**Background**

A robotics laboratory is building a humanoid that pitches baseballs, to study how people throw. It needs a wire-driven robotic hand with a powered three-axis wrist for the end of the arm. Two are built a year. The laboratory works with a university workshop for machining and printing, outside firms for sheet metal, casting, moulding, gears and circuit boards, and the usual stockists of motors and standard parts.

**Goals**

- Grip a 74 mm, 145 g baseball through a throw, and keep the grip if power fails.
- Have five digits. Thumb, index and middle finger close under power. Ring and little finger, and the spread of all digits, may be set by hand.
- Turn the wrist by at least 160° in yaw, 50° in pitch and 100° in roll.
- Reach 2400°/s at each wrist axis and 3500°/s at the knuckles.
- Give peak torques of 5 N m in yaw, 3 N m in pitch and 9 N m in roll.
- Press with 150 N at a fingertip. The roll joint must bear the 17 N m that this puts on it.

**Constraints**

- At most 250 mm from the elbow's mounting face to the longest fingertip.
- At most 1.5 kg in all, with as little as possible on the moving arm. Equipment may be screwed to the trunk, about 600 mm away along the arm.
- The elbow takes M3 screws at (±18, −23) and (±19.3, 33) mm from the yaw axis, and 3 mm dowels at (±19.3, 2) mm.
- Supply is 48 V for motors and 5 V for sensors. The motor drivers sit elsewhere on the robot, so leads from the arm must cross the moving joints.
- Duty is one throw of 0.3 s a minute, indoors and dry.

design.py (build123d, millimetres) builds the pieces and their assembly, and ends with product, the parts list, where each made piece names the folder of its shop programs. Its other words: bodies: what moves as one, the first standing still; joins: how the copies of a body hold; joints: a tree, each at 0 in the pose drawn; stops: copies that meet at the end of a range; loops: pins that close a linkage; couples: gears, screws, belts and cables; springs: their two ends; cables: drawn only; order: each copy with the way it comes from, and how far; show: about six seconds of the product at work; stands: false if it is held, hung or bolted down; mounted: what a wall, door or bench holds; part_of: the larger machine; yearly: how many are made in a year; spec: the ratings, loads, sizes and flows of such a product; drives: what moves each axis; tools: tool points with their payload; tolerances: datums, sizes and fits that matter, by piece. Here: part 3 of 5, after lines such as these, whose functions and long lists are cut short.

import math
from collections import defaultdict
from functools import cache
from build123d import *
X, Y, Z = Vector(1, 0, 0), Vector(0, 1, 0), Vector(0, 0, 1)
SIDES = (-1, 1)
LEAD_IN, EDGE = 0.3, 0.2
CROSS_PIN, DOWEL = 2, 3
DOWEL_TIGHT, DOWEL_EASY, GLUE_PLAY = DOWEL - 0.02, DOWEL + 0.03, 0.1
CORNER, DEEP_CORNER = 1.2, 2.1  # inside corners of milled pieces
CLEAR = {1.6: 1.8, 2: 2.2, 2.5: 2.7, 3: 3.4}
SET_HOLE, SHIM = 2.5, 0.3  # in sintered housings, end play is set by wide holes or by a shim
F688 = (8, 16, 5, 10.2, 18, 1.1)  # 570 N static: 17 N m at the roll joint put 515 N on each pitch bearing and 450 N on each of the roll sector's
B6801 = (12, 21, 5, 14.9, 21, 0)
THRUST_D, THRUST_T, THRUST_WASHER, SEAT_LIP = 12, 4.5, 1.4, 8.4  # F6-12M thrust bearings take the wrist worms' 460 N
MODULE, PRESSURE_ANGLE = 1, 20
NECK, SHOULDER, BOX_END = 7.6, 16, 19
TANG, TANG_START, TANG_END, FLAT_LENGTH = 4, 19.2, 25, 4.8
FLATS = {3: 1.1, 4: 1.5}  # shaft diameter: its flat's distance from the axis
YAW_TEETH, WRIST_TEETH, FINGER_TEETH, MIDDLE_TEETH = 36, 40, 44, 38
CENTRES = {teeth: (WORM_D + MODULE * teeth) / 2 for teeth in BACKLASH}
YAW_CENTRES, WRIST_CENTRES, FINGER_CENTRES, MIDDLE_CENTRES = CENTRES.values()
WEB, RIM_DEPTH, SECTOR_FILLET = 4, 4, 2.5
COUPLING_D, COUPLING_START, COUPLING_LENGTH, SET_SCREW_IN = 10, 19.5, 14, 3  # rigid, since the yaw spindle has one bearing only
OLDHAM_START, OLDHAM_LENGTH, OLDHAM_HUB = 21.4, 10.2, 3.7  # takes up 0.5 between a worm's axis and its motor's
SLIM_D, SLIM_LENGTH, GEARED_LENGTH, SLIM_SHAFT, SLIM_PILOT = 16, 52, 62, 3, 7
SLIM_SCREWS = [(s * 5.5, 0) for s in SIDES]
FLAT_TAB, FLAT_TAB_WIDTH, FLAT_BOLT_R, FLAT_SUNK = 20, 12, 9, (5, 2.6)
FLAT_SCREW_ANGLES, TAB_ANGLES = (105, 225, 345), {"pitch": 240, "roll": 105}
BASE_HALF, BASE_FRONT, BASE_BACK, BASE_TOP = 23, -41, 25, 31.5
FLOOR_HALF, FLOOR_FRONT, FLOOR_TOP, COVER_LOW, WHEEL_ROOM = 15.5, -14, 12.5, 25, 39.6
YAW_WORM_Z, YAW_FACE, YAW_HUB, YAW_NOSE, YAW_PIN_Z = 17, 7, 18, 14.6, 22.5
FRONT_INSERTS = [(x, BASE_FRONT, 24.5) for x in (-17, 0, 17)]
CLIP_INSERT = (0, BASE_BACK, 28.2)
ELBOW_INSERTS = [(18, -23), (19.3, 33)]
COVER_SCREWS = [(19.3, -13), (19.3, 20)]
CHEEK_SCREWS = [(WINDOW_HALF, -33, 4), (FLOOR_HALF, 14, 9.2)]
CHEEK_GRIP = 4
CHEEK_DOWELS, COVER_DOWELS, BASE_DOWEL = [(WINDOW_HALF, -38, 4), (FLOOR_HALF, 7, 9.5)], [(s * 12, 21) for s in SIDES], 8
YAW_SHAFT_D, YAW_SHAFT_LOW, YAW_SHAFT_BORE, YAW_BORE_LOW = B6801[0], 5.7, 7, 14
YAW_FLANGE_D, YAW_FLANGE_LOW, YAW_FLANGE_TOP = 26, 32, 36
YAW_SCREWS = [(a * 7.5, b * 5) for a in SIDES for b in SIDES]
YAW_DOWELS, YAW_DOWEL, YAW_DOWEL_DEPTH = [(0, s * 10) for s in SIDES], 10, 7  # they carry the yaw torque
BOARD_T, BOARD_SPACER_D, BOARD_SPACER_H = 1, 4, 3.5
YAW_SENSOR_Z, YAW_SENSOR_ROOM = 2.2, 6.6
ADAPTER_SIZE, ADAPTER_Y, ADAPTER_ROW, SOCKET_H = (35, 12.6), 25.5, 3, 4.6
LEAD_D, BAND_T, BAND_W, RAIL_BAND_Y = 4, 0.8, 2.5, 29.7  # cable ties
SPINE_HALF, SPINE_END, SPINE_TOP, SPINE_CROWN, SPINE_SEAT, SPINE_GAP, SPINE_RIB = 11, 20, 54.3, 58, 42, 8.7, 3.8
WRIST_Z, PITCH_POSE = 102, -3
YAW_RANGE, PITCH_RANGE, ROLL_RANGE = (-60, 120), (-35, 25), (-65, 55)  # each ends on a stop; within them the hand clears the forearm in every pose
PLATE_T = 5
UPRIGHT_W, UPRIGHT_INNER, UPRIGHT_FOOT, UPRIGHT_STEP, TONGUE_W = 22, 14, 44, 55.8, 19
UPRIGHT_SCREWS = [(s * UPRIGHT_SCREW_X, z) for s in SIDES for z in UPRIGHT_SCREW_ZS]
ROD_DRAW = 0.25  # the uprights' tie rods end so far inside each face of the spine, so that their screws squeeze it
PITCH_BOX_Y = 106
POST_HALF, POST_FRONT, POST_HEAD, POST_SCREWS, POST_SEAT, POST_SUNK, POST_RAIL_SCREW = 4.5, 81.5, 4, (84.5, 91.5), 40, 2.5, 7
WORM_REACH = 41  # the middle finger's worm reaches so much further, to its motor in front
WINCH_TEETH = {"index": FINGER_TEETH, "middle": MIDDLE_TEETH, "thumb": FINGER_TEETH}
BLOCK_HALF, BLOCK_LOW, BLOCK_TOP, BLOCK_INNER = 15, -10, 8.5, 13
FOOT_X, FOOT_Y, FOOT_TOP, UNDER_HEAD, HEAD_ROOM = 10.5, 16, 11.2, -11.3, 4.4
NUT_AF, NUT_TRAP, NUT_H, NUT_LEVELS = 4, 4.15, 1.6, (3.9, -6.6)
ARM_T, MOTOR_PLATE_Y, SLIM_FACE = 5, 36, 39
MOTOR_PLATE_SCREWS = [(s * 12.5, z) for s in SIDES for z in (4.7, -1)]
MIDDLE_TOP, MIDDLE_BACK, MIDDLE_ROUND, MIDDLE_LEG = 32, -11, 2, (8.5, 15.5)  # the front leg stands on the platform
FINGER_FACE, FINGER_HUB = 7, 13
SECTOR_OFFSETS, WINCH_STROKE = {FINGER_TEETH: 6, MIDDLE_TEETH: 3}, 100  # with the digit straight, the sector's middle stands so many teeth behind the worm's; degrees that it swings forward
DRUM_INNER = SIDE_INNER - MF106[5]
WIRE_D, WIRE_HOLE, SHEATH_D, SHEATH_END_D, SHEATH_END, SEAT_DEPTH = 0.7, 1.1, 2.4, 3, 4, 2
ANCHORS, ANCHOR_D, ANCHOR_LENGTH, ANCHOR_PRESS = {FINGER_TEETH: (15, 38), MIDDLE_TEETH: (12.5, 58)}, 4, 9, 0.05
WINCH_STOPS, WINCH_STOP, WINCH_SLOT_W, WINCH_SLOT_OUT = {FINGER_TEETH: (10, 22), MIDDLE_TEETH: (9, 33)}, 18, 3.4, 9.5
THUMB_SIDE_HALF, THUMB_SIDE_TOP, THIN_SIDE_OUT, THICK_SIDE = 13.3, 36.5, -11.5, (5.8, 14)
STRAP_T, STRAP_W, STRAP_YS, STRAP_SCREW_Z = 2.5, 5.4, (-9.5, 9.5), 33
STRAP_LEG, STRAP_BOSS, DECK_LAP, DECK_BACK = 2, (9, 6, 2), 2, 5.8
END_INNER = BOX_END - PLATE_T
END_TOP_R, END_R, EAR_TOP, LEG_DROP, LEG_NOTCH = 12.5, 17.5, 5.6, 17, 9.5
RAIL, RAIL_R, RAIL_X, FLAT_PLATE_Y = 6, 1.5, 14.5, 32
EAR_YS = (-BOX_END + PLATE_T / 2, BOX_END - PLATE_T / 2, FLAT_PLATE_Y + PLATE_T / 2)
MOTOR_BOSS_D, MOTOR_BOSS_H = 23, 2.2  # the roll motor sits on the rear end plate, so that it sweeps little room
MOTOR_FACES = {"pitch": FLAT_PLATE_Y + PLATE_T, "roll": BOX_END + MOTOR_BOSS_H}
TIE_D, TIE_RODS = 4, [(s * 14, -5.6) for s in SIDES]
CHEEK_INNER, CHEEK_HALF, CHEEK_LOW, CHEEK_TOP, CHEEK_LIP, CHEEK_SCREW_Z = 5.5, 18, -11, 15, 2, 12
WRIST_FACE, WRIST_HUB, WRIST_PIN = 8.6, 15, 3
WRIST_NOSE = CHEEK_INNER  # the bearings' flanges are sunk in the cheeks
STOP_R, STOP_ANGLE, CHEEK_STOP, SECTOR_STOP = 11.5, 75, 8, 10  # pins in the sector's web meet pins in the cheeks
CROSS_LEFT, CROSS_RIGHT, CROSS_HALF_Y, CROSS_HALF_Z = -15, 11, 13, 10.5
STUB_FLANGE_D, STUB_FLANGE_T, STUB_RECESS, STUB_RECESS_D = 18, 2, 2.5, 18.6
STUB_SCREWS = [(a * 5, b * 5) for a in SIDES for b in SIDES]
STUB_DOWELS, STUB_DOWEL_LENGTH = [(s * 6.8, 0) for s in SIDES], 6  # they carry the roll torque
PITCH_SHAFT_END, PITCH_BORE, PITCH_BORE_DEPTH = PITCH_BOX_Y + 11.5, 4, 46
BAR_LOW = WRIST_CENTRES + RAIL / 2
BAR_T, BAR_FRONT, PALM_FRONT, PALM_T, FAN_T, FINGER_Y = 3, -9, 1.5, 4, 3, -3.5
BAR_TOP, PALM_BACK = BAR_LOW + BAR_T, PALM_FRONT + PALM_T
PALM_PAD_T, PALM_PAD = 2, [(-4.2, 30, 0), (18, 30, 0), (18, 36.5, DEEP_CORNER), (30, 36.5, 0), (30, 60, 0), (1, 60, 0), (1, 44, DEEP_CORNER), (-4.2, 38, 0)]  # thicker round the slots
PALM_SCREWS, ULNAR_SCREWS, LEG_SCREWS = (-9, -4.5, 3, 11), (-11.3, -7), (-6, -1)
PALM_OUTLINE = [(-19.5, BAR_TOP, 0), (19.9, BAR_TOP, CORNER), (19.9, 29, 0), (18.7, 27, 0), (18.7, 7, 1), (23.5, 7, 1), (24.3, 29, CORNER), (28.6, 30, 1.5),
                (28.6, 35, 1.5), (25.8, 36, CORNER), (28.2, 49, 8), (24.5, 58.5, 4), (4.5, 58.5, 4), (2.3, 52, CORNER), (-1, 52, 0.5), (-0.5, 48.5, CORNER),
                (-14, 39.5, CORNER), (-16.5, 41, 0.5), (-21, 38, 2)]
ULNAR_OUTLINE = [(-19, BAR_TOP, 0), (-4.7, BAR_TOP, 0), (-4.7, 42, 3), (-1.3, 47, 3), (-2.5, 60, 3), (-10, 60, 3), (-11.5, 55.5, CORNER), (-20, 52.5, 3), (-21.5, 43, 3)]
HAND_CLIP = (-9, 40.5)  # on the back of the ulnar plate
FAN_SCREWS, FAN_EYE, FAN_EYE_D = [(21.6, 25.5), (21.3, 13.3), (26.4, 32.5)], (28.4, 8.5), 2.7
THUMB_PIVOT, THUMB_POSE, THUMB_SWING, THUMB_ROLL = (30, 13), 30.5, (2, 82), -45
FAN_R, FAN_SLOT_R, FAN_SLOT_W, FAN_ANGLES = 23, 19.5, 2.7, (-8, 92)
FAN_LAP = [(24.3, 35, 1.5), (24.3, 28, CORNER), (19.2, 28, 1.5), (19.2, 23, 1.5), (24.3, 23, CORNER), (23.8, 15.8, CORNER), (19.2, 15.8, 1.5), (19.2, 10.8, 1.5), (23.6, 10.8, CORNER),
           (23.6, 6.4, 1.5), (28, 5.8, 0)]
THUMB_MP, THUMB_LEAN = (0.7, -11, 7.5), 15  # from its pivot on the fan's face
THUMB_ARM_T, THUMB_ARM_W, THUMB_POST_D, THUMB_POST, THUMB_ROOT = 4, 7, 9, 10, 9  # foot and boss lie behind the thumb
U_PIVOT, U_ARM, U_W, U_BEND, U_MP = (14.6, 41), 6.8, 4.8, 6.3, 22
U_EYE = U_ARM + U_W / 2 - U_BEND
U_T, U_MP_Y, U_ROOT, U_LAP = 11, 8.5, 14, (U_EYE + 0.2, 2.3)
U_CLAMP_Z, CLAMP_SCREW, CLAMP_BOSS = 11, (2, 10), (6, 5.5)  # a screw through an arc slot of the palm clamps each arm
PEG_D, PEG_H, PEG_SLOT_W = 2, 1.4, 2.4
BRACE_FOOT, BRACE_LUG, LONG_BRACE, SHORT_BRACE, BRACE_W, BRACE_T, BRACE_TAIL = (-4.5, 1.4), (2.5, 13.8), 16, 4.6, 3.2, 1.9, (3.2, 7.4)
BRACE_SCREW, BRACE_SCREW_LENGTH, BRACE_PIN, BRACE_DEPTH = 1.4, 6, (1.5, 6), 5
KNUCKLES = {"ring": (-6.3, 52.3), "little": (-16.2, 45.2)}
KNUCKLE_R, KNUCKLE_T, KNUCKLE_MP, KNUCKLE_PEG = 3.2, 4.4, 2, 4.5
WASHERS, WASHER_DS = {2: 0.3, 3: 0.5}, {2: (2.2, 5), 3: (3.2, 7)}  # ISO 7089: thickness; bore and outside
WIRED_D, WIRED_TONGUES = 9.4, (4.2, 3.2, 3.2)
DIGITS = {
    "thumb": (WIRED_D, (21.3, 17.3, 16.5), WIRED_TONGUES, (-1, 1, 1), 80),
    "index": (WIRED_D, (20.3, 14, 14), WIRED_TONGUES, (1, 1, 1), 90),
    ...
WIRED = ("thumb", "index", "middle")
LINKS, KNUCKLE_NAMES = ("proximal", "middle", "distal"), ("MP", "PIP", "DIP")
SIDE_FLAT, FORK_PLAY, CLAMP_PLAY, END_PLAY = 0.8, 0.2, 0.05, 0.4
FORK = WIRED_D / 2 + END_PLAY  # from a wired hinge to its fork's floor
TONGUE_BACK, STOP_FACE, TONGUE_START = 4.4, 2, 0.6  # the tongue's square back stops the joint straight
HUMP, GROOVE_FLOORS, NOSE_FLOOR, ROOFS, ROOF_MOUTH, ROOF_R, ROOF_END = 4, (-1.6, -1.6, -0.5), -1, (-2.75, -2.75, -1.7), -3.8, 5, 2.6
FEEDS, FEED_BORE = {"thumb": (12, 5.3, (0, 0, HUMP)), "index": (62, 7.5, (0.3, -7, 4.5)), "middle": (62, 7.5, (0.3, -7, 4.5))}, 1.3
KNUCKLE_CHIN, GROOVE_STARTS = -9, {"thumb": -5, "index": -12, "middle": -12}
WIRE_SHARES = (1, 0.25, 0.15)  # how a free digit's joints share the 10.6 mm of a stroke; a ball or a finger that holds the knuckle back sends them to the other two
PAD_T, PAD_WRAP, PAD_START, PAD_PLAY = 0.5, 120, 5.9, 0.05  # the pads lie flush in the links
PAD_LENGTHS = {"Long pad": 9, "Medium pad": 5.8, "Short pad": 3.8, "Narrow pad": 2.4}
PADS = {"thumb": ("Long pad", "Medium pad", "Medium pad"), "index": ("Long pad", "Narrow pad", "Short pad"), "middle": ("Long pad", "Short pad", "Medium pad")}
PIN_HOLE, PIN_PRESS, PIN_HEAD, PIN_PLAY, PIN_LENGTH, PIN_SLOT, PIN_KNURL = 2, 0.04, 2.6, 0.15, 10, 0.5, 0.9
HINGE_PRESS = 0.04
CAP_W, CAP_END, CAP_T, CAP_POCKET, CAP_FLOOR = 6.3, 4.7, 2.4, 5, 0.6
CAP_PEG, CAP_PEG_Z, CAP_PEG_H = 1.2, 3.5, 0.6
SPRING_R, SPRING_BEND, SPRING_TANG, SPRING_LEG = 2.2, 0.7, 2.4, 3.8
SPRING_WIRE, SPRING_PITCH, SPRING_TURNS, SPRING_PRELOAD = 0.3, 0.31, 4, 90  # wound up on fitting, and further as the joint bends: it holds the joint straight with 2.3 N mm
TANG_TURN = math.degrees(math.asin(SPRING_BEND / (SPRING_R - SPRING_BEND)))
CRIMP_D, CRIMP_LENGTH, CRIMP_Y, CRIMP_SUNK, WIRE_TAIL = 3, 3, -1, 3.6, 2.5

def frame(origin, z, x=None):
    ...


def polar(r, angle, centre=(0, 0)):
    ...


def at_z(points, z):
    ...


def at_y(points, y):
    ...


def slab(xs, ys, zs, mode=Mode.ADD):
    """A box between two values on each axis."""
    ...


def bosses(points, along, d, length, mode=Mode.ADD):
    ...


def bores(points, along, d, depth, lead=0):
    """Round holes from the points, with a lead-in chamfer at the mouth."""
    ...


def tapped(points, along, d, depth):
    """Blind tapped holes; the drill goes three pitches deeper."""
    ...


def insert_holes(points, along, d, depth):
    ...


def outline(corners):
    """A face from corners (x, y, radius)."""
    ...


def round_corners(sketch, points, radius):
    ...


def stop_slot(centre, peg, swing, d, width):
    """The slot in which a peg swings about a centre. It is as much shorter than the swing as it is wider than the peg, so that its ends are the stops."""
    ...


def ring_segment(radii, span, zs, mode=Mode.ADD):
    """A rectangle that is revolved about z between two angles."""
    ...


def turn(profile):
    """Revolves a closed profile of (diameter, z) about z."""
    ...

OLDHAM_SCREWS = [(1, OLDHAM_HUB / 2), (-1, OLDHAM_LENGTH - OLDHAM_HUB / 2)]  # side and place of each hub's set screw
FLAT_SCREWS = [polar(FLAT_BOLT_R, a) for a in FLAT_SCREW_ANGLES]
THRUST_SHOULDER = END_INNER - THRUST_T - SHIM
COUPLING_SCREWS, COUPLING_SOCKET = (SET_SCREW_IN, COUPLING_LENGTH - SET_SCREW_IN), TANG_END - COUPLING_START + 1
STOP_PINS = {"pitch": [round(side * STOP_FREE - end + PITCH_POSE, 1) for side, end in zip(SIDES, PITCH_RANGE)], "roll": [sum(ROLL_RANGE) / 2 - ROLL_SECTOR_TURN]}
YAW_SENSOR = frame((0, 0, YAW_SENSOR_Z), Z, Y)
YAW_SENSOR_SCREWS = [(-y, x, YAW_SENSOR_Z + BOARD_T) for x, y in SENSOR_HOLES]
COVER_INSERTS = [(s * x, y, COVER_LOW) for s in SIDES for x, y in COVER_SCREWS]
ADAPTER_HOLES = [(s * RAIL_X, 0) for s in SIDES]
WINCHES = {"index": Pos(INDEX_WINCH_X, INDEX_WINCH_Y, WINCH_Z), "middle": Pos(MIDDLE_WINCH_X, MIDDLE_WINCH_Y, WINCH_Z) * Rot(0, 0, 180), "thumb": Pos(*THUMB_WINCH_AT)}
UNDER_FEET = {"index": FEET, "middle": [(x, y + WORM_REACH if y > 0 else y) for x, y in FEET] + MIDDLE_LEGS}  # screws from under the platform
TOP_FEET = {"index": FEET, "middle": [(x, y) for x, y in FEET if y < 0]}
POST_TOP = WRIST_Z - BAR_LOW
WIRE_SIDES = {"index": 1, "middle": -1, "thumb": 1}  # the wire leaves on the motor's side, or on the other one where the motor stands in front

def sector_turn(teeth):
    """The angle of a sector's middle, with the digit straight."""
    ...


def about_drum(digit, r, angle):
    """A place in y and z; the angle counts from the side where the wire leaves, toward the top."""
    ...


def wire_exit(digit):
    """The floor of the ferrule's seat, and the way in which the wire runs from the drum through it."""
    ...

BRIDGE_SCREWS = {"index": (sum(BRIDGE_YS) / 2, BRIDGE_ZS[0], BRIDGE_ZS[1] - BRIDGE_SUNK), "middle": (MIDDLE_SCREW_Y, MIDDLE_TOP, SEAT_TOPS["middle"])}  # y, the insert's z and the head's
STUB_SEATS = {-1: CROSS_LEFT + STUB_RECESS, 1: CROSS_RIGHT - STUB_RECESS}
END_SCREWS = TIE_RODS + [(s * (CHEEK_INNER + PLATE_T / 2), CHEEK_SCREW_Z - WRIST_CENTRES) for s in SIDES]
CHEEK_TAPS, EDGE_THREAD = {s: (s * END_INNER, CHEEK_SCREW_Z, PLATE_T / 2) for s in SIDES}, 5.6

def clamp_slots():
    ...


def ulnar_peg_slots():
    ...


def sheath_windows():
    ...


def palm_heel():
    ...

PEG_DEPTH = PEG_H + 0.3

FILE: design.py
@cache
def make_palm():
    with BuildPart() as palm:
        extrude(outline(PALM_OUTLINE), PALM_T)
        extrude(outline(PALM_OUTLINE) & outline(PALM_PAD), PALM_PAD_T, dir=-Z)
        extrude(palm_heel(), PALM_T, dir=-Z)
        for slot in sheath_windows() + clamp_slots():
            extrude(slot, PALM_T, both=True, mode=Mode.SUBTRACT)
        bores(at_z([U_PIVOT, *FAN_SCREWS], -PALM_T), Z, 2, 2 * PALM_T)
        tapped([(x, BAR_TOP, PALM_T / 2) for x in PALM_SCREWS], Y, 2, EDGE_THREAD)
    return palm.part


@cache
def make_ulnar_plate():
    with BuildPart() as plate:
        extrude(outline(ULNAR_OUTLINE), PALM_T)
        for slot in ulnar_peg_slots():
            extrude(Pos(0, 0, PALM_T) * slot, PEG_DEPTH, dir=-Z, mode=Mode.SUBTRACT)
        bores(at_z(KNUCKLES.values(), 0), Z, CLEAR[2], PALM_T)
        bores(at_z([HAND_CLIP], 0), Z, 2, PALM_T)
        tapped([(x, BAR_TOP, PALM_T / 2) for x in ULNAR_SCREWS], Y, 2, EDGE_THREAD)
    return plate.part


def fan_outline():
    ends = [polar(FAN_R, a, THUMB_PIVOT) for a in FAN_ANGLES]
    with BuildSketch() as fan:
        with BuildLine():
            CenterArc(THUMB_PIVOT, FAN_R, FAN_ANGLES[0], FAN_ANGLES[1] - FAN_ANGLES[0])
            Polyline(ends[1], *[corner[:2] for corner in FAN_LAP], ends[0])
        make_face()
        round_corners(fan, ends[:1], 2.5)
        for x, z, radius in FAN_LAP[:-1]:
            round_corners(fan, [(x, z)], radius)
    return fan.sketch


def fan_slot():
    return stop_slot(THUMB_PIVOT, (FAN_SLOT_R, 0), THUMB_SWING, 2, FAN_SLOT_W)


@cache
def make_thumb_fan():
    with BuildPart() as fan:
        extrude(fan_outline(), FAN_T)
        extrude(fan_slot(), FAN_T, dir=Z, mode=Mode.SUBTRACT)
        bores(at_z([THUMB_PIVOT, *FAN_SCREWS], 0), Z, CLEAR[2], FAN_T)
        bores(at_z([FAN_EYE], 0), Z, FAN_EYE_D, FAN_T)
    return fan.part


# ---------------------------------------------------------------- digits: z along the digit, the palm side toward -y, hinges along x

def tongue(digit, joint, root):
    """The tongue of a clamped hinge at the origin. Its square back stops the next link straight, its flank stops it at a right angle."""
    d, _, widths, _, _ = DIGITS[digit]
    r = d / 2
    with BuildPart() as piece:
        with BuildSketch(Plane.YZ):
            with BuildLine():
                nose = CenterArc((0, 0), r - END_PLAY, 90, 105)
                Polyline(nose @ 1, (-r, -2.2), (-r, -root), (r, -root), (r, r), (r / 3, r), nose @ 0)
            make_face()
        extrude(amount=widths[joint] / 2, both=True)
        Cylinder(r, 4 * root, mode=Mode.INTERSECT)
        bores([(-r, 0, 0)], X, CLEAR[2], d)
    return piece.part


def tongue_outline():
    """The end of a wired hinge's tongue, in y and z from the hinge: flank, nose, and a back that ends in the stop of the straight joint."""
    with BuildSketch() as end:
        with BuildLine():
            nose = CenterArc((0, 0), WIRED_D / 2, 90, 75)
            Polyline(nose @ 1, (-FORK, -TONGUE_START), (-FORK, -FORK), (TONGUE_BACK, -FORK), (TONGUE_BACK, FORK), (TONGUE_BACK - STOP_FACE, FORK), nose @ 0)
        make_face()
    return end.sketch


def flare(k):
    """The length of the flare at each mouth of a link's tunnel."""
    return math.sqrt(ROOF_R ** 2 - (ROOF_R - ROOFS[k] + ROOF_MOUTH) ** 2)


def tunnel_outline(digit, k):
    """The wire's way through a link, in y and z: from the fork's floor under the roof, and out into the tongue's groove or the stop sleeve's seat."""
    length, roof, floor = DIGITS[digit][1][k], ROOFS[k], GROOVE_FLOORS[k]
    with BuildSketch() as tunnel:
        with BuildLine():
            mouth = TangentArc((roof, FORK + flare(k)), (ROOF_MOUTH, FORK), tangent=(0, -1))
            if k < 2:
                end = TangentArc((roof, length - ROOF_END - flare(k)), (ROOF_MOUTH, length - ROOF_END), tangent=(0, 1))
                Line(mouth @ 0, end @ 0)
                Polyline(end @ 1, (-FORK, length - ROOF_END), (-FORK, length + FORK), (NOSE_FLOOR, length + FORK), (floor, length + PIN_HOLE / 2), (floor, FORK), mouth @ 1)
            else:
                Polyline(mouth @ 0, (roof, length), (floor, length), (floor, FORK + flare(k)), (NOSE_FLOOR, FORK), mouth @ 1)
        make_face()
    return tunnel.sketch


def link_body(digit, k, gap, floor, flats):
    """A round link from its hinge at the origin, with a fork and a flat on each cheek."""
    d, lengths, _, _, _ = DIGITS[digit]
    r, length, last = d / 2, lengths[k], k == 2
    with BuildPart() as body:
        with BuildSketch(Plane.YZ):
            Circle(r)
            Rectangle(d, length if last else length - r - END_PLAY, align=(Align.CENTER, Align.MIN))
        extrude(amount=d, both=True)
        with BuildSketch(Plane.XZ) as half:
            with Locations((0, -d)):
                Rectangle(r - 0.001, length + d, align=Align.MIN)
            if last:
                round_corners(half, [(r, length)], r - 0.3)
        revolve(axis=Axis.Z, mode=Mode.INTERSECT)
        slab((-gap, gap), (-d, d), (-d, floor), Mode.SUBTRACT)
        for side in SIDES:
            slab((side * (r - SIDE_FLAT), side * d), (-d, d), (-d, flats), Mode.SUBTRACT)
    return body.part


NUT_SUNK = 0.4


@cache
def make_clamped_link(digit, k):
    d, lengths, widths, sides, _ = DIGITS[digit]
    r = d / 2
    with BuildPart() as link:
        add(link_body(digit, k, widths[k] / 2 + CLAMP_PLAY, r, 2.6))
        bores([(-r, 0, 0)], X, CLEAR[2], d)
        with BuildSketch(Plane.YZ.offset(sides[k] * (SIDE_FLAT - r))):
            RegularPolygon(NUT_AF / 2 + 0.1, 6, major_radius=False)
        extrude(amount=sides[k] * NUT_SUNK, mode=Mode.SUBTRACT)
        if k < 2:
            add(Pos(0, 0, lengths[k]) * tongue(digit, k + 1, r + END_PLAY))
    return link.part


def pad_start(digit, k):
    """A pad lies in the middle of its link, or next to the fork where the link is short."""
    return max(PAD_START, (DIGITS[digit][1][k] - PAD_LENGTHS[PADS[digit][k]]) / 2)


def pad_span(spare=0):
    return [270 + s * (PAD_WRAP / 2 + spare) for s in SIDES]


@cache
def make_wired_link(digit, k):
    """One piece: a fork for the last link's tongue, a round body with the wire's tunnel and the pad's bed, and a grooved tongue or the fingertip."""
    _, lengths, _, sides, _ = DIGITS[digit]
    length, out, r, pad = lengths[k], sides[k] * X, WIRED_D / 2, pad_start(digit, k)
    with BuildPart() as end:
        extrude(Plane.YZ * tongue_outline(), WIRED_TONGUES[-1] / 2, both=True)
        Cylinder(r - 0.001, 4 * FORK, mode=Mode.INTERSECT)
        bores([(-r, 0, 0)], X, PIN_HOLE, WIRED_D)
    with BuildPart() as link:
        add(link_body(digit, k, WIRED_TONGUES[k] / 2 + FORK_PLAY, FORK, CAP_END))
        if k < 2:
            add(Pos(0, 0, length) * end.part)
        else:
            bores([(0, CRIMP_Y, length - CRIMP_SUNK)], Z, CRIMP_D + 0.1, CRIMP_SUNK)
            slab((-WIRE_HOLE / 2, WIRE_HOLE / 2), (-r, CRIMP_Y), (pad + PAD_LENGTHS[PADS[digit][k]], length), Mode.SUBTRACT)
        extrude(Plane.YZ * tunnel_outline(digit, k), WIRE_HOLE / 2, both=True, mode=Mode.SUBTRACT)
        ring_segment((r - PAD_T, WIRED_D), pad_span(1), (pad - PAD_PLAY, pad + PAD_LENGTHS[PADS[digit][k]] + PAD_PLAY), Mode.SUBTRACT)
        bores([(0, 0, 0)], -out, PIN_HOLE + PIN_PLAY, FORK)
        bores([(0, 0, 0)], out, PIN_HEAD + PIN_PLAY, FORK)
        bores([(0, 0, CAP_PEG_Z)], out, CAP_PEG + GLUE_PLAY, FORK)
    return link.part


@cache
def make_pad(kind):
    """A rubber strip that is glued into its bed on the palm side of a link."""
    with BuildPart() as pad:
        ring_segment((WIRED_D / 2 - PAD_T, WIRED_D / 2), pad_span(), (0, PAD_LENGTHS[kind]))
    return pad.part


def pin_profile(joint):
    """From the tip of a hinge pin: the shank that is pressed through the tongue, the shoulder that stops on it, and the head."""
    shank, shoulder = PIN_HOLE + HINGE_PRESS, WIRED_D / 2 - SIDE_FLAT + WIRED_TONGUES[joint] / 2
    return [(shank - 2 * EDGE, 0), (shank, EDGE), (shank, shoulder), (PIN_HEAD, shoulder), (PIN_HEAD, PIN_LENGTH - EDGE), (PIN_HEAD - 2 * EDGE, PIN_LENGTH)]


@cache
def make_hinge_pin(joint):
    with BuildPart() as pin:
        turn([(0, 0), *pin_profile(joint), (0, PIN_LENGTH)])
        slab((-PIN_HEAD, PIN_HEAD), (-PIN_SLOT / 2, PIN_SLOT / 2), (PIN_LENGTH - CAP_T, PIN_LENGTH), Mode.SUBTRACT)
    return pin.part


def spring_path():
    """A tang across the coil for the pin's slot, the coil, and a straight leg for the cap."""
    with BuildLine() as path:
        coil = Helix(SPRING_PITCH, SPRING_TURNS * SPRING_PITCH, SPRING_R)
        centre, ahead = X * (SPRING_R - SPRING_BEND), coil % 0
        on_bend = lambda a: centre + (X * math.cos(math.radians(a)) - ahead * math.sin(math.radians(a))) * SPRING_BEND
        bend = ThreePointArc(on_bend(90 + TANG_TURN), on_bend(45), coil @ 0)
        Line(bend @ 0 - (bend % 0) * SPRING_TANG, bend @ 0)
        Line(coil @ 1, coil @ 1 + (coil % 1) * SPRING_LEG)
    return path.wire()


@cache
def make_spring():
    path = spring_path()
    with BuildPart() as spring:
        with BuildSketch(Plane(path @ 0, z_dir=path % 0)):
            Circle(SPRING_WIRE / 2)
        sweep(path=path)
    return spring.part


@cache
def make_spring_cap():
    """It goes over the spring's leg, is turned on the pin to wind the spring, and drops its peg into the link, which then holds the torque."""
    with BuildPart() as cap:
        with BuildSketch() as shape:
            Circle(CAP_W / 2)
            Rectangle(CAP_W, CAP_END, align=(Align.CENTER, Align.MIN))
            round_corners(shape, [(s * CAP_W / 2, CAP_END) for s in SIDES], 0.6)
        extrude(amount=CAP_T)
        bores([(0, 0, 0)], Z, CAP_POCKET, CAP_T - CAP_FLOOR)
        bores([(0, 0, 0)], Z, PIN_HEAD + 2 * PIN_PLAY, CAP_T)
        bosses([(0, CAP_PEG_Z, 0)], -Z, CAP_PEG, CAP_PEG_H)
        for side in SIDES:
            slab((side * (SPRING_R - SPRING_WIRE / 2), side * CAP_POCKET / 2), (0, CAP_END - CAP_FLOOR), (0, CAP_T - CAP_FLOOR), Mode.SUBTRACT)
    return cap.part


def feed(digit):
    """The floor of the ferrule's seat, and the way from there to the saddle."""
    slope, length, (y, z, radius) = FEEDS[digit]
    ahead = Z.rotate(Axis.X, slope)
    return Vector(0, y, z) - Y.rotate(Axis.X, slope) * (radius + WIRE_D / 2) - ahead * length, ahead


def knuckle_head(root, front):
    """A wired knuckle from its hinge: the tongue, and a chin that runs out into the arm's front at root."""
    chin = [(-FORK, KNUCKLE_CHIN, 0)] if root > -KNUCKLE_CHIN else []
    with BuildPart() as head:
        extrude(Plane.YZ * tongue_outline(), WIRED_TONGUES[0] / 2, both=True)
        extrude(Plane.YZ * outline([(-FORK, -FORK, 0), *chin, (front, -root, 0), (TONGUE_BACK, -root, 0), (TONGUE_BACK, -FORK, 0)]), U_W / 2, both=True)
    return head.part


def knuckle_groove(digit):
    """The wire's groove in a knuckle, in y and z: over the saddle and the hump, and out of the nose."""
    (y, z, radius), start = FEEDS[digit][2], GROOVE_STARTS[digit]
    with BuildSketch() as groove:
        with Locations((GROOVE_FLOORS[0], start)):
            Rectangle(WIRED_D, FORK - start, align=(Align.MAX, Align.MIN))
        Circle(HUMP, mode=Mode.SUBTRACT)
        with Locations((y, z)):
            Circle(radius, mode=Mode.SUBTRACT)
        if z:
            Rectangle(2 * HUMP, -z, align=(Align.CENTER, Align.MAX), mode=Mode.SUBTRACT)
    return groove.sketch


def wire_way(digit):
    """What a carrier leaves free: the groove, the ferrule's seat, the bore between them, and the hinge pin's hole."""
    floor, ahead = feed(digit)
    with BuildPart() as room:
        extrude(Plane.YZ * knuckle_groove(digit), WIRE_HOLE / 2, both=True)
        bosses([floor], ahead, FEED_BORE, FEEDS[digit][1])
        bosses([floor], -ahead, SHEATH_END_D + GLUE_PLAY, 3 * SHEATH_END)
        bosses([(-U_W, 0, 0)], X, PIN_HOLE, 2 * U_W)
    return room.part


U_SIDES = {"middle": -1, "index": 1}
U_KNUCKLES = {digit: Pos(side * U_ARM, -U_MP_Y, U_MP) for digit, side in U_SIDES.items()}


def carrier_outline(side):
    """Eye, bend and arm in x and z."""
    with BuildSketch() as half:
        with Locations((0, U_BEND)):
            Circle(U_ARM + U_W / 2)
            Circle(U_ARM - U_W / 2, mode=Mode.SUBTRACT)
            Rectangle(2 * U_ARM, 2 * U_ARM, align=(Align.MIN if side > 0 else Align.MAX, Align.MAX), mode=Mode.INTERSECT)
        with Locations((side * U_ARM, U_BEND)):
            Rectangle(U_W, U_MP - U_BEND - FORK, align=(Align.CENTER, Align.MIN))
        Circle(U_EYE)
        round_corners(half, [(side * U_EYE / 2, U_EYE)], DEEP_CORNER)
    return half.sketch


def lap_outline(side):
    """Where the other half's eye lies, in x and z."""
    with BuildSketch() as lap:
        Circle(U_LAP[0])
        with Locations((side * U_LAP[1], 0)):
            Rectangle(2 * U_LAP[0], 2 * U_W, align=(Align.MAX if side > 0 else Align.MIN, Align.CENTER))
    return lap.sketch


def brace_lug():
    with BuildSketch() as lug:
        SlotArc(Edge.make_line(BRACE_LUG, (U_ARM - U_W / 2, BRACE_LUG[1])), BRACE_W)
    return lug.sketch


@cache
def make_carrier(digit):
    """Half of the U on the palm: it spreads about the U's foot and carries the knuckle of the index or middle finger."""
    side = U_SIDES[digit]
    with BuildPart() as carrier:
        extrude(Plane.XZ * carrier_outline(side), U_T, dir=-Y)
        extrude(Plane.XZ.offset(U_T / 2) * lap_outline(side), U_T, dir=side * Y, mode=Mode.SUBTRACT)
        bores([(0, 0, 0)], -Y, CLEAR[2], U_T)
        add(U_KNUCKLES[digit] * knuckle_head(U_ROOT, U_MP_Y - U_T))
        bosses([(side * U_ARM, 0, U_CLAMP_Z)], -Y, *CLAMP_BOSS)
        insert_holes([(side * U_ARM, 0, U_CLAMP_Z)], -Y, CLAMP_SCREW[0], 4.4)
        if side > 0:
            extrude(Plane.XZ.offset(U_T) * brace_lug(), BRACE_T, dir=-Y)
            bores([(BRACE_LUG[0], -U_T, BRACE_LUG[1])], -Y, BRACE_PIN[0] + GLUE_PLAY / 2, BRACE_T)
        else:
            bores([(BRACE_FOOT[0], -U_T, BRACE_FOOT[1])], Y, 0.8 * BRACE_SCREW, BRACE_DEPTH)
        add(U_KNUCKLES[digit] * wire_way(digit), mode=Mode.SUBTRACT)
    return carrier.part


@cache
def make_long_brace():
    """From the middle carrier up to the knee; the screw in its tail is set down on the palm to steady it."""
    root = (0.4, LONG_BRACE - 4.4)
    with BuildPart() as brace:
        with BuildSketch(Plane.XZ.offset(U_T)):
            SlotArc(Edge.make_line((0, 0), (0, LONG_BRACE)), BRACE_W)
        extrude(amount=BRACE_T)
        with BuildSketch(Plane.XZ.offset(BRACE_DEPTH)):
            SlotArc(Edge.make_line(BRACE_TAIL, root), BRACE_W - 0.2)
        extrude(amount=0.5 - BRACE_DEPTH)
        bosses([(root[0], -BRACE_DEPTH, root[1])], -Y, BRACE_W - 0.4, U_T - BRACE_DEPTH)
        bores([(0, -U_T, z) for z in (0, LONG_BRACE)], -Y, BRACE_SCREW + 0.2, BRACE_T)
        bores([(BRACE_TAIL[0], 0, BRACE_TAIL[1])], -Y, 0.8 * BRACE_SCREW, BRACE_DEPTH)
    return brace.part


@cache
def make_short_brace():
    with BuildPart() as brace:
        with BuildSketch(Plane.XZ.offset(U_T)):
            SlotArc(Edge.make_line((0, 0), (0, SHORT_BRACE)), BRACE_W)
        extrude(amount=-BRACE_DEPTH)
        bores([(0, 0, 0)], -Y, BRACE_PIN[0] + 0.3, U_T)
        bores([(0, 0, SHORT_BRACE)], -Y, 0.8 * BRACE_SCREW, U_T)
    return brace.part


KNUCKLE_Y = FINGER_Y - PALM_BACK


@cache
def make_knuckle(digit):
    r, width = DIGITS[digit][0] / 2, DIGITS[digit][2][0]
    with BuildPart() as knuckle:
        with BuildSketch(Plane.XZ):
            Circle(KNUCKLE_R)
            SlotArc(Edge.make_line((0, 0), (0, KNUCKLE_PEG)), 2 * PEG_D)
        extrude(amount=KNUCKLE_T)
        slab((-width / 2, width / 2), (KNUCKLE_Y + r / 2, -KNUCKLE_T), (KNUCKLE_MP - r, KNUCKLE_MP + r - END_PLAY))
        add(Pos(0, KNUCKLE_Y, KNUCKLE_MP) * tongue(digit, 0, r + END_PLAY))
        bosses([(0, 0, KNUCKLE_PEG)], Y, PEG_D, PEG_H)
        insert_holes([(0, 0, 0)], -Y, 2, 4.2)
    return knuckle.part


THUMB_KNUCKLE = Pos(*THUMB_MP) * Rot(THUMB_LEAN, 0, 0) * Rot(0, 0, THUMB_ROLL)


@cache
def make_thumb_carrier():
    """A flat foot that tapers from the pivot to the fan's slot, and the thumb's knuckle on a short boss over the pivot. The foot's edge is eased where the spring cap passes."""
    with BuildPart() as fork_room:
        for side in SIDES:
            bosses([(side * WIRED_TONGUES[0] / 2, 0, 0)], side * X, 2 * FORK, CAP_T + 2)
        cap_side, half = DIGITS["thumb"][3][0], CAP_W / 2 + END_PLAY
        bosses([(cap_side * WIRED_TONGUES[0] / 2, 0, 0)], cap_side * X, 2 * half, WIRED_D + CAP_T)
        slab((cap_side * WIRED_TONGUES[0] / 2, cap_side * (WIRED_D + CAP_T)), (-half, half), (0, CAP_END + END_PLAY))
    post = (THUMB_POST_D - THUMB_ARM_W) / 2
    taper = math.degrees(math.asin(post / (FAN_SLOT_R - post)))
    with BuildPart() as carrier:
        with BuildSketch(Plane.XZ):
            with BuildLine():
                near, far = polar(THUMB_POST_D / 2, taper, (0, post)), polar(THUMB_ARM_W / 2, taper, (0, FAN_SLOT_R))
                ThreePointArc((-near[0], near[1]), (0, -THUMB_ARM_W / 2), near)
                ThreePointArc((-far[0], far[1]), (0, FAN_SLOT_R + THUMB_ARM_W / 2), far)
                for side in SIDES:
                    Line((side * near[0], near[1]), (side * far[0], far[1]))
            make_face()
        extrude(amount=THUMB_ARM_T)
        bosses([(0, 0, post)], -Y, THUMB_POST_D, THUMB_POST)
        add(THUMB_KNUCKLE * fork_room.part, mode=Mode.SUBTRACT)
        add(THUMB_KNUCKLE * knuckle_head(THUMB_ROOT, -FORK))
        add(THUMB_KNUCKLE * wire_way("thumb"), mode=Mode.SUBTRACT)
        insert_holes([(0, 0, z) for z in (0, FAN_SLOT_R)], -Y, 2, THUMB_ARM_T)
    return carrier.part


# ---------------------------------------------------------------- places and order of assembly

PLACES, BODIES, JOINS, ORDER = defaultdict(list), defaultdict(list, base=[]), [], []
JOINTS, COUPLES, STOPS, SPRINGS, DRIVES = [], [], [], [], []
WORLD = Location()
CROSS = Pos(0, 0, WRIST_Z) * Rot(0, PITCH_POSE, 0)


def point(at, p=(0, 0, 0)):
    return [round(v, 4) for v in (at * Pos(*p)).position]


def way(at, v):
    return [round(c, 6) for c in (at * Pos(*v)).position - at.position]


def place(piece, at, body):
    PLACES[piece].append(at)
    BODIES[body].append(copy := f"{piece}-{len(PLACES[piece])}")
    return copy


class Bench:
    """One sub-assembly: it places copies in a frame, on a body, and notes the side that each comes from."""

    def __init__(self, name, at, body):
        self.name, self.at, self.body, self.steps = name, at, body, []

    def step(self, copies, side=None, travel=40):
        self.steps.append({"put": copies, "from": way(self.at, side), "travel": travel} if self.steps else {"put": copies})

    def put(self, piece, at=WORLD, side=None, body=None, travel=40):
        self.step([copy := place(piece, self.at * at, body or self.body)], side, travel)
        return copy

    def several(self, piece, points, side, body=None, travel=12, x=None):
        """Copies whose z points to the side that they come from."""
        self.step(copies := [place(piece, self.at * frame(p, side, x), body or self.body) for p in points], side, travel)
        return copies

    def screws(self, d, length, points, side, body=None):
        """Screws, like the set screws, go in with a thread locker of medium strength."""
        return self.several(f"Screw M{d}x{length}", points, side, body, length + 1)

    def inserts(self, d, length, points, side, host, body=None):
        JOINS.extend([copy, host, "press"] for copy in self.several(f"Insert M{d}x{length}", points, side, body, length + 1))

    def bearing(self, kind, at, side, turning):
        """Both rings of a bearing that stands on at; the inner one goes with the turning body."""
        rings = [place(f"{kind} outer ring", self.at * at, self.body), place(f"{kind} inner ring", self.at * at, turning)]
        self.step(rings, side, 25)
        return rings

    def spring_pin(self, d, length, centre, side, host, body):
        JOINS.append([self.put(f"Spring pin {d}x{length}", frame(Vector(centre) - side * (length / 2), side), side, body, length + 2), host, "press"])

    def dowel(self, d, length, centre, side, host, body=None, join="press"):
        JOINS.append([copy := self.put(f"Dowel {d}x{length}", frame(Vector(centre) - side * (length / 2), side), side, body, length + 2), host, join])
        return copy

    def ferrule(self, floor, side, host, body=None):
        JOINS.append([self.put("Sheath ferrule", frame(floor, side), side, body, 2 * SHEATH_END), host, "glue"])

    def tie(self, piece, at, host):
        self.steps.append({"put": [copy := place(piece, self.at * at, self.body)], "in_place": "tied"})
        JOINS.append([copy, host, "tie"])

    def take(self, other, side, travel=60):
        ORDER.append({"group": other.name, "steps": other.steps})
        self.step(["@" + other.name], side, travel)


def seat(rings, housing, shaft):
    # only the outer ring is pressed; the inner one is a push fit against its shoulder, held there by the balls
    JOINS.extend([[rings[0], housing, "press"], [rings[1], shaft, "press"]])


def hinge(name, on, moves, at, axis, span=None, **more):
    JOINTS.append({"name": name, "type": "hinge", "on": on, "moves": moves, "at": point(at), "axis": way(at, axis), **({"range": list(span)} if span else {}), **more})


def stops(name, span, *pairs):
    """The copies that meet at the ends of a range: one pair for both, or one for each."""
    STOPS.extend({"joint": name, "at": end, "between": pair} for end, pair in zip(span, (pairs[0], pairs[-1])))


def set_by_hand(name, on, moves, at, axis, span, holds_by, stop, **more):
    hinge(name, on, moves, at, axis, span, holds_by=holds_by, **more)
    stops(name, span, stop)


def wrist_worm(bench, at, turning, piece="Wrist worm"):
    """at: z along the worm toward its motor, x toward its flat. The shims leave the thrust bearings 0.05 of end play."""
    worm = bench.put(piece, at, body=turning)
    hinge(turning, bench.body, turning, bench.at * at, Z)
    for side in SIDES:
        out, end = Vector(way(at, side * Z)), at * frame((0, 0, side * THRUST_SHOULDER), side * Z)
        bench.put("Shim 6x9", end, out, turning, 18)
        race = place("Thrust bearing race", bench.at * end * Pos(0, 0, SHIM), turning)
        bench.step([race, place("Thrust bearing seat", bench.at * end * Pos(0, 0, SHIM + THRUST_T - THRUST_WASHER), bench.body)], out, 18)
        JOINS.append([race, worm, "press"])  # a push fit that the thrust holds against the shoulder
    return worm


def worm_bearing(bench, kind, at, side, turning):
    """The ball bearing at the far or the near end of a worm."""
    return bench.bearing(kind, at * frame((0, 0, side * SHOULDER), side * Z), Vector(way(at, side * Z)), turning)


COUPLINGS = {  # start, set screws' size, their sides and places
    "Coupling": (COUPLING_START, 3, [(1, z) for z in COUPLING_SCREWS]),
    **{f"Oldham coupling {shaft}": (OLDHAM_START, 2, OLDHAM_SCREWS) for shaft in (SLIM_SHAFT, TANG)},
}


def set_screw(bench, at, coupling, hub, shaft, turning):
    start, d, places = COUPLINGS[coupling]
    side, z = places[hub]
    bench.several(f"Set screw M{d}x3", [point(at, (side * (FLATS[shaft] + 3), 0, start + z))], Vector(way(at, side * X)), turning, 5)


def couple(bench, at, coupling, turning):
    bench.put(coupling, at * Pos(0, 0, COUPLINGS[coupling][0]), Vector(way(at, Z)), turning, 25)
    set_screw(bench, at, coupling, 0, TANG, turning)


WORM_UP = frame((0, 0, 0), Y, Z)


def slim_motor(bench, name, plate, kind, length, coupling, turning):
    """A 16 mm motor on its plate, coupled to the shaft along y. The plate's screws are tightened once the shaft turns freely."""
    couple(bench, WORM_UP, coupling, turning)
    unit = Bench(f"{name} motor", bench.at, bench.body)
    unit.put(plate)
    flat_side = COUPLINGS[coupling][2][1][0] * Z
    parts = [place(kind, unit.at * frame((0, SLIM_FACE, 0), -Y, X), unit.body), place(f"{kind} shaft", unit.at * frame((0, SLIM_FACE, 0), -Y, flat_side), turning)]
    unit.step([*parts, place(f"{kind} encoder", unit.at * frame((0, SLIM_FACE + length, 0), -Y, X), unit.body)], Y, 20)
    unit.screws(2, 6, at_y(SLIM_SCREWS, MOTOR_PLATE_Y), -Y)
    bench.take(unit, Y, 25)
    bench.screws(2, 10, at_y(MOTOR_PLATE_SCREWS, MOTOR_PLATE_Y + PLATE_T), Y)
    set_screw(bench, WORM_UP, coupling, 1, SLIM_SHAFT, turning)
    return parts

def nutted_block(name, piece, at, body, levels):
    block = Bench(name, at, body)
    copy = block.put(piece)
    block.step([place("Nut M2", at * frame((s * FOOT_X, FOOT_Y, z), Z, Y), body) for s in SIDES for z in levels], -Y if piece == "Motor block" else Y, 8)
    if piece == "Motor block":
        block.inserts(2, 4, at_y(MOTOR_PLATE_SCREWS, MOTOR_PLATE_Y), Y, copy)
    return block, copy


WINCH_MOTORS, MOTOR_TABS = {}, {}
MOTOR_SHIFTS = {digit: Pos(0, WORM_REACH if digit == "middle" else 0, 0) for digit in WIRED}


def winch(digit, body):
    """Worm, sector and drum that wind one digit's wire."""
    at, worm_body, drum_body, teeth = WINCHES[digit], f"{digit} worm", f"{digit} drum", WINCH_TEETH[digit]
    named, shifts = lambda piece: f"Middle {piece.lower()}" if digit == "middle" else piece, {-1: WORLD, 1: MOTOR_SHIFTS[digit]}
    low = Bench(f"{digit} worm box", at, body)
    worm = low.put(named("Finger worm"), WORM_UP, body=worm_body)
    hinge(worm_body, body, worm_body, at, Y)
    rings = {side: worm_bearing(low, "MF106", shifts[side] * WORM_UP, side, worm_body) for side in SIDES}
    for side, piece in ((1, "Motor block"), (-1, "Worm block"))[:1 if digit == "thumb" else 2]:
        levels = NUT_LEVELS[1:] if (digit, side) == ("middle", 1) else NUT_LEVELS
        block, copy = nutted_block(f"{digit} {piece.lower()}", piece, at * shifts[side] * Rot(0, 0, 90 - 90 * side), body, levels)
        low.take(block, side * Y, 30)
        seat(rings[side], copy, worm)
    low.at = at * shifts[1]
    WINCH_MOTORS[digit] = slim_motor(low, digit, "Tall motor plate" if digit == "thumb" else "Motor plate", "Finger motor", SLIM_LENGTH, f"Oldham coupling {SLIM_SHAFT}", worm_body)

    top = Bench(f"{digit} drum box", at, body)
    wire_side, (r, angle), centre = WIRE_SIDES[digit], ANCHORS[teeth], Z * CENTRES[teeth]
    sector_at, drum_at = (frame(centre, s * X, (0, *about_drum(digit, 1, sector_turn(teeth)))) for s in (wire_side, 1))
    sector = top.put(named("Finger sector"), sector_at, body=drum_body)
    JOINS.append([top.put("Screw nipple", drum_at * Pos(*polar(r, wire_side * angle), WEB / 2 - ANCHOR_LENGTH), -X, drum_body, 10), sector, "press"])
    stop = top.dowel(DOWEL, WINCH_STOP, point(sector_at, (*polar(*WINCH_STOPS[teeth]), 0)), X, sector, drum_body)
    drum = top.put("Drum shaft", drum_at, -X, drum_body, 20)
    top.spring_pin(CROSS_PIN, 12, centre, Vector(way(sector_at, Y)), drum, drum_body)
    top.put("Drum spacer", drum_at * Pos(0, 0, FINGER_FACE / 2), X, drum_body, 12)
    for side in SIDES:
        pair = top.bearing("MF106", frame(centre + X * (side * DRUM_INNER), side * X), side * X, drum_body)
        if digit != "thumb":
            plate = top.put(named("Side plate"), Pos(side * FOOT_X, 0, 0), side * X, travel=12)
            top.inserts(2, 4, [(side * FOOT_X, *BRIDGE_SCREWS[digit][:2])], Z, plate)
            if digit == "middle":
                top.inserts(2, 4, [(side * FOOT_X, sum(MIDDLE_LEG) / 2, BLOCK_LOW)], -Z, plate)
        elif side < 0:
            plate = top.put("Thin winch side", WORLD, -X, travel=12)
            top.inserts(2, 3, [(THIN_SIDE_OUT, y, STRAP_SCREW_Z) for y in STRAP_YS], -X, plate)
        else:
            plate = top.put("Thick winch side", WORLD, X, travel=12)
            top.inserts(2, 4, [(FOOT_X, y, THUMB_SIDE_TOP) for y in STRAP_YS], Z, plate)
        seat(pair, plate, drum)
    if digit == "thumb":
        top.put("Rear winch strap", WORLD, Z, travel=12)
        bridge = top.put("Winch strap", WORLD, Z, travel=12)
        top.screws(2, 6, [(FOOT_X, y, THUMB_SIDE_TOP + STRAP_T) for y in STRAP_YS], Z)
        top.screws(2, 5, [(THIN_SIDE_OUT - STRAP_LEG, y, STRAP_SCREW_Z) for y in STRAP_YS], -X)
    else:
        bridge = top.put(named("Bridge"), WORLD, Z, travel=12)
        top.screws(2, 6, [(s * FOOT_X, *BRIDGE_SCREWS[digit][::2]) for s in SIDES], Z)
    top.ferrule(*wire_exit(digit), bridge)
    hinge(drum_body, body, drum_body, at * Pos(centre), -wire_side * X)
    stops(f"{digit} MP", (0, DIGITS[digit][4]), [stop, plate])
    COUPLES.append({"follows": drum_body, "drive": f"{digit} MP", "ratio": WINCH_STROKE / DIGITS[digit][4], "cable": True})
    COUPLES.append({"follows": worm_body, "drive": drum_body, "ratio": wire_side * teeth, "between": [worm, sector]})
    return low, top, worm, rings[-1]


def wrist_gearbox(name, at, body, shaft, sector_turn, sense, span):
    """at: x along the sector's shaft, y along the worm toward the motor, z from the sector to the worm. sense: 1 if the joint turns the sector, -1 if the box.
    The roll motor sits on the rear end plate: its screws go on with that plate, and are driven home past the worm before the front plate is fitted.
    The pitch motor has a plate of its own and a coupling."""
    box, turning, direct = Bench(f"{name} gearbox", at, body), f"{name} worm", name == "roll"
    worm_at = Pos(0, 0, WRIST_CENTRES) * Rot(0, WRIST_TEETH * sector_turn, 0) * frame((0, 0, 0), Y, -Z)
    worm = wrist_worm(box, worm_at, turning, "Roll worm" if direct else "Wrist worm")
    ears = lambda y: [(s * RAIL_X, y, WRIST_CENTRES + EAR_TOP) for s in SIDES]

    face, tab = (0, MOTOR_FACES[name], WRIST_CENTRES), Vector(polar(1, TAB_ANGLES[name])[0], 0, polar(1, TAB_ANGLES[name])[1])
    motor_at, rotor_at = frame(face, -Y, tab), frame(face, -Y, way(worm_at, X if direct else -X))

    def end_plate(piece, side):
        unit = Bench(f"{name} end plate {(side + 3) // 2}", at, body)
        plate = unit.put(piece, frame((0, side * END_INNER, WRIST_CENTRES), side * Y, -side * X))
        if piece == "Motor end plate":
            unit.screws(2.5, 10, [point(motor_at, (x, y, PLATE_T + MOTOR_BOSS_H)) for x, y in FLAT_SCREWS], -Y)
            box.take(unit, side * Y, 15)
        else:
            box.step([plate], side * Y, 15)
        seat(worm_bearing(box, "MR106", worm_at, side, turning), plate, worm)

    def end_screws(side):
        box.screws(2, 10, [(x, side * BOX_END, WRIST_CENTRES + z) for x, z in END_SCREWS], side * Y)
        box.screws(2, 8, ears(EAR_YS[side > 0]), Z)

    end_plate("Motor end plate" if direct else "End plate", 1)
    for side, (x, z) in zip(SIDES, TIE_RODS):
        box.put("Tie rod", frame((x, -END_INNER, WRIST_CENTRES + z), Y), side * X, travel=12)
        rail = box.put("Short rail" if direct else "Rail", Pos(side * RAIL_X, 0, WRIST_CENTRES), side * X, travel=12)
    unit = Bench(f"{name} sector", at * Rot(sector_turn, 0, 0) * frame((0, 0, 0), X, Z), "cross")
    sector = unit.put("Wrist sector")
    pins = [unit.dowel(DOWEL, SECTOR_STOP, (*polar(STOP_R, a), 0), Z, sector) for a in STOP_PINS[name]]
    box.take(unit, -Z, 30)
    for side in SIDES:
        unit = Bench(f"{name} cheek {(side + 3) // 2}", at, body)
        cheek = unit.put("Cheek", frame((side * (CHEEK_INNER + PLATE_T), 0, 0), -side * X, -side * Y))
        seat(unit.bearing("F688", frame((side * WRIST_NOSE, 0, 0), side * X), -side * X, "cross"), cheek, shaft)
        posts = [unit.dowel(DOWEL, CHEEK_STOP, Z.rotate(Axis.X, s * sense * STOP_ANGLE) * STOP_R + X * side * (CHEEK_INNER + PLATE_T - CHEEK_STOP / 2), -side * X, cheek) for s in SIDES]
        box.take(unit, side * X, 20)
    stops(name, span, [pins[0], posts[0]], [pins[-1], posts[1]])
    end_screws(1)

    parts = [place("Flat motor", at * motor_at, body), place("Flat motor rotor", at * rotor_at, turning), place("Flat motor board", at * motor_at, body)]
    if direct:
        box.step(parts, Y, 20)
    end_plate("End plate", -1)
    end_screws(-1)
    if not direct:
        coupling, unit = f"Oldham coupling {TANG}", Bench(f"{name} motor", at, body)
        couple(box, worm_at, coupling, turning)
        unit.put("Flat motor plate", frame((0, FLAT_PLATE_Y, WRIST_CENTRES), Y, -X))
        unit.step(parts, Y, 20)
        unit.screws(2.5, 5, [point(motor_at, (x, y, PLATE_T - FLAT_SUNK[1])) for x, y in FLAT_SCREWS], -Y)
        box.take(unit, Y, 25)
        box.screws(2, 8, ears(EAR_YS[2]), Z)
        set_screw(box, worm_at, coupling, 1, TANG, turning)
        board = Pos(0, ADAPTER_Y, BAR_LOW + BOARD_SPACER_H)
        box.several("Board spacer", [point(board, (x, y, -BOARD_SPACER_H)) for x, y in ADAPTER_HOLES], Z)
        box.put("Adapter board", board, Z, travel=15)
        box.screws(2, 10, [point(board, (x, y, BOARD_T)) for x, y in ADAPTER_HOLES], Z)
        JOINS.append([box.put("Pitch ribbon", motor_at, X), parts[2], "solder"])
        box.tie("Short cable tie", frame((RAIL_X, RAIL_BAND_Y, WRIST_CENTRES), -Y, X), rail)
    COUPLES.append({"follows": turning, "drive": name, "ratio": sense * WRIST_TEETH, "between": [worm, sector]})
    MOTOR_TABS[name] = at * motor_at
    return box, parts[:2]


SPRING_ENDS = sorted((spring_path() @ t for t in (0, 1)), key=lambda p: p.Z)


def digit_links(bench, digit, at, base, root):
    """The three links of a digit on the copy root of the body base; at is the MP joint. Gives the frames of the three joints."""
    d, lengths, _, sides, bend = DIGITS[digit]
    cheek, frames = d / 2 - SIDE_FLAT, []
    if digit in WIRED:
        floor, ahead = feed(digit)
        bench.ferrule(point(at, floor), Vector(way(at, -ahead)), root, base)
    for k, (part, knuckle, side) in enumerate(zip(LINKS, KNUCKLE_NAMES, sides)):
        body, name, out, joint = f"{digit} {part} link", f"{digit} {knuckle}", Vector(way(at, side * X)), bench.at * at
        link = bench.put(f"{digit.capitalize()} {part} link", at, Vector(way(at, Z)), body, 15)
        if digit in WIRED:
            slot = Vector(0, *polar(1, -TANG_TURN))
            pin = bench.put("Hinge pin" if k else "Knuckle pin", at * frame((-side * cheek, 0, 0), side * X, slot), out, base, 15)
            JOINS.append([pin, root, "press"])
            tang, leg = SPRING_ENDS
            coil = at * frame((side * (cheek + (CAP_T - CAP_FLOOR) / 2) - (tang.Z + leg.Z) / 2, 0, 0), X, Y)
            SPRINGS.append({"copy": bench.put("Return spring", coil, out, base, 6), "from": [base, point(bench.at * coil, tang)], "to": [body, point(bench.at * coil, leg)]})
            JOINS.append([bench.put("Spring cap", at * frame((side * cheek, 0, 0), side * X, side * Y), out, body, 6), link, "glue"])
            JOINS.append([bench.put(PADS[digit][k], at * Pos(0, 0, pad_start(digit, k)), Vector(way(at, -Y)), body, 6), link, "glue"])
            hinge(name, base, body, joint, X, (0, bend))
            if k:  # each joint is free through its whole range; the ratios are those of a digit that closes on nothing
                COUPLES.append({"follows": name, "drive": f"{digit} MP", "ratio": WIRE_SHARES[k], "cable": True})
                STOPS.append({"joint": name, "at": 0, "between": [link, root]})
        else:
            bench.put("Nut M2", at * frame((-side * (cheek - NUT_SUNK), 0, 0), -side * X, Y), -out, body, 5)
            bench.put("Hinge screw", at * frame((side * cheek, 0, 0), side * X), out, body, 10)
            set_by_hand(name, base, body, joint, X, (0, bend), [link, root], [link, root])
        frames.append(joint)
        at, base, root = at * Pos(0, 0, lengths[k]), body, link
    if digit in WIRED:
        bench.put("Wire crimp", at * Pos(0, CRIMP_Y, -CRIMP_SUNK), Vector(way(at, Z)), base, 6)
    return frames


robot = Bench("robot", WORLD, "base")

# Base with the yaw gearing
floor = robot.put("Base floor")
for side in SIDES:
    robot.inserts(2.5, 4, [(side * x, y, z) for x, y, z in CHEEK_SCREWS], side * X, floor)
    for x, y, z in CHEEK_DOWELS:
        robot.dowel(DOWEL, BASE_DOWEL, (side * x, y, z), side * X, floor)
for centre in at_z(COVER_DOWELS, COVER_LOW):
    robot.dowel(DOWEL, BASE_DOWEL, centre, Z, floor)
robot.inserts(2, 3, YAW_SENSOR_SCREWS, -Z, floor)
robot.put("Sensor board", YAW_SENSOR, -Z, travel=10)
robot.screws(2, 4, [(x, y, YAW_SENSOR_Z) for x, y, _ in YAW_SENSOR_SCREWS], -Z)
spindle = Bench("yaw spindle", WORLD, "base")
cover = spindle.put("Base cover")
spindle.inserts(3, 4, FRONT_INSERTS, -Y, cover)
spindle.inserts(2.5, 4, COVER_INSERTS, -Z, cover)
spindle.inserts(2, 4, [CLIP_INSERT], Y, cover)
upper = spindle.bearing("6801", Pos(0, 0, COVER_LOW), -Z, "forearm")
yaw_shaft = spindle.put("Yaw shaft", WORLD, Z, "forearm")
for centre in at_z(YAW_DOWELS, YAW_FLANGE_LOW + YAW_DOWEL / 2):
    spindle.dowel(DOWEL, YAW_DOWEL, centre, Z, yaw_shaft, "forearm")
yaw_wheel = spindle.put("Yaw wheel", Pos(0, 0, YAW_WORM_Z), -Z, "forearm")
spindle.spring_pin(CROSS_PIN, 18, (0, 0, YAW_PIN_Z), X, yaw_shaft, "forearm")
JOINS.append([spindle.put("Magnet", Pos(0, 0, YAW_SHAFT_LOW), -Z, "forearm", 6), yaw_shaft, "glue"])
spindle.put("Shim 12x15", Pos(0, 0, FLOOR_TOP), -Z, "forearm", 10)
seat(spindle.bearing("6801", Pos(0, 0, FLOOR_TOP - B6801[2]), -Z, "forearm"), floor, yaw_shaft)
seat(upper, cover, yaw_shaft)
robot.take(spindle, Z)
hinge("yaw", "base", "forearm", WORLD, Z, YAW_RANGE)

YAW_WORM = frame((0, -YAW_CENTRES, YAW_WORM_Z), -X, Y)
unit = Bench("yaw worm unit", WORLD, "base")
yaw_worm = wrist_worm(unit, YAW_WORM, "yaw worm")
robot.take(unit, X)
robot.steps[-1] = {"put": ["@yaw worm unit"], "path": [[0, -2.5 * MODULE, 0], [60, 0, 0]]}
for side, piece in zip(SIDES, ("Left base cheek", "Right base cheek")):
    unit = Bench(f"base side {(side + 3) // 2}", WORLD, "base")
    housing = cheek = unit.put(piece)
    unit.inserts(3, 4, [(side * x, y, 0) for x, y in ELBOW_INSERTS], -Z, cheek)
    if side < 0:
        JOINS.append([housing := unit.put("Shaft nipple", YAW_WORM * Pos(0, 0, BASE_HALF), X, travel=25), cheek, "glue"])
    seat(worm_bearing(unit, "MR106", YAW_WORM, -side, "yaw worm"), housing, yaw_worm)
    unit.steps[-1]["from"] = list(X)
    robot.take(unit, side * X, 20)
    robot.screws(2.5, 8, [(side * (x + CHEEK_GRIP), y, z) for x, y, z in CHEEK_SCREWS], side * X)
    robot.screws(2.5, 25, [(side * x, y, CHEEK_GRIP) for x, y in COVER_SCREWS], -Z)
COUPLES.append({"follows": "yaw worm", "drive": "yaw", "ratio": YAW_TEETH, "between": [yaw_worm, yaw_wheel]})

CLIPS = {"Base clip": frame(CLIP_INSERT, Y, X), "Forearm clip": frame((POST_RAIL_SCREW, PITCH_BOX_Y + RAIL_X, POST_TOP), -Z, -X)}
robot.put("Base clip", CLIPS["Base clip"], Y, travel=10)
robot.screws(2, 5, [point(CLIPS["Base clip"], (0, 0, 2 * BAND_T))], Y)

# Forearm with the gearboxes of the index and middle finger
forearm = Bench("forearm", WORLD, "forearm")
platform = forearm.put("Platform")
stops("yaw", YAW_RANGE, [platform, cover])
for digit in ("index", "middle"):
    low, top, _, _ = winch(digit, "forearm")
    forearm.take(low, Z)
    forearm.take(top, Z)
    forearm.screws(2, 8, [point(WINCHES[digit], (x, y, UNDER_HEAD)) for x, y in UNDER_FEET[digit]], -Z)
    forearm.screws(2, 8, [point(WINCHES[digit], (x, y, FOOT_TOP)) for x, y in TOP_FEET[digit]], Z)
robot.take(forearm, Z)
robot.several("Washer M3", at_z(YAW_SCREWS, SPINE_SEAT), Z, "forearm", 20)
robot.screws(3, 10, at_z(YAW_SCREWS, SPINE_SEAT + WASHERS[3]), Z, "forearm")
robot.several("Short tie rod", at_y(UPRIGHT_SCREWS, UPRIGHT_INNER - ROD_DRAW), -Y, "forearm", 35)

# Cross between its uprights
cross = Bench("cross", CROSS, "cross")
block = cross.put("Cross block")
stubs = {}
for side, piece in zip(SIDES, ("Long roll stub", "Short roll stub")):
    stubs[side] = cross.put(piece, frame((STUB_SEATS[side], 0, 0), side * X, Z), side * X, travel=10)
    cross.screws(2, 6, [(STUB_SEATS[side] + side * STUB_FLANGE_T, y, z) for y, z in STUB_SCREWS], side * X)
for z, y in STUB_DOWELS:
    cross.spring_pin(CROSS_PIN, STUB_DOWEL_LENGTH, (STUB_SEATS[-1] - STUB_FLANGE_T + STUB_DOWEL_LENGTH / 2, y, z), -X, block, "cross")
pitch_shaft = cross.put("Pitch shaft", frame((0, 0, 0), Y, Z), Y)
cross.spring_pin(WRIST_PIN, 20, (0, 0, 0.5), Z, block, "cross")
JOINS.append([cross.put("Magnet", frame((0, PITCH_SHAFT_END, 0), -Y), Y, travel=6), pitch_shaft, "glue"])
cross.at, cross.body = Pos(0, 0, WRIST_Z), "forearm"
for side in SIDES:
    cross.put("Pitch spacer", frame((0, side * CROSS_HALF_Y, 0), side * Y), side * Y, "cross", 105)
    rings = cross.bearing("F688", frame((0, side * (BOX_END - F688[2]), 0), side * Y), side * Y, "cross")
    cross.steps[-1]["travel"] = 105
    seat(rings, cross.put("Upright" if side < 0 else "Rear upright", frame((0, side * BOX_END, 0), -side * Y, side * X), side * Y, travel=105), pitch_shaft)
robot.take(cross, Z)
for side in SIDES:
    robot.screws(2, 10, at_y(UPRIGHT_SCREWS, side * BOX_END), side * Y, "forearm")
PITCH_SPAN = [a - PITCH_POSE for a in PITCH_RANGE]
hinge("pitch", "forearm", "cross", CROSS, Y, PITCH_SPAN)
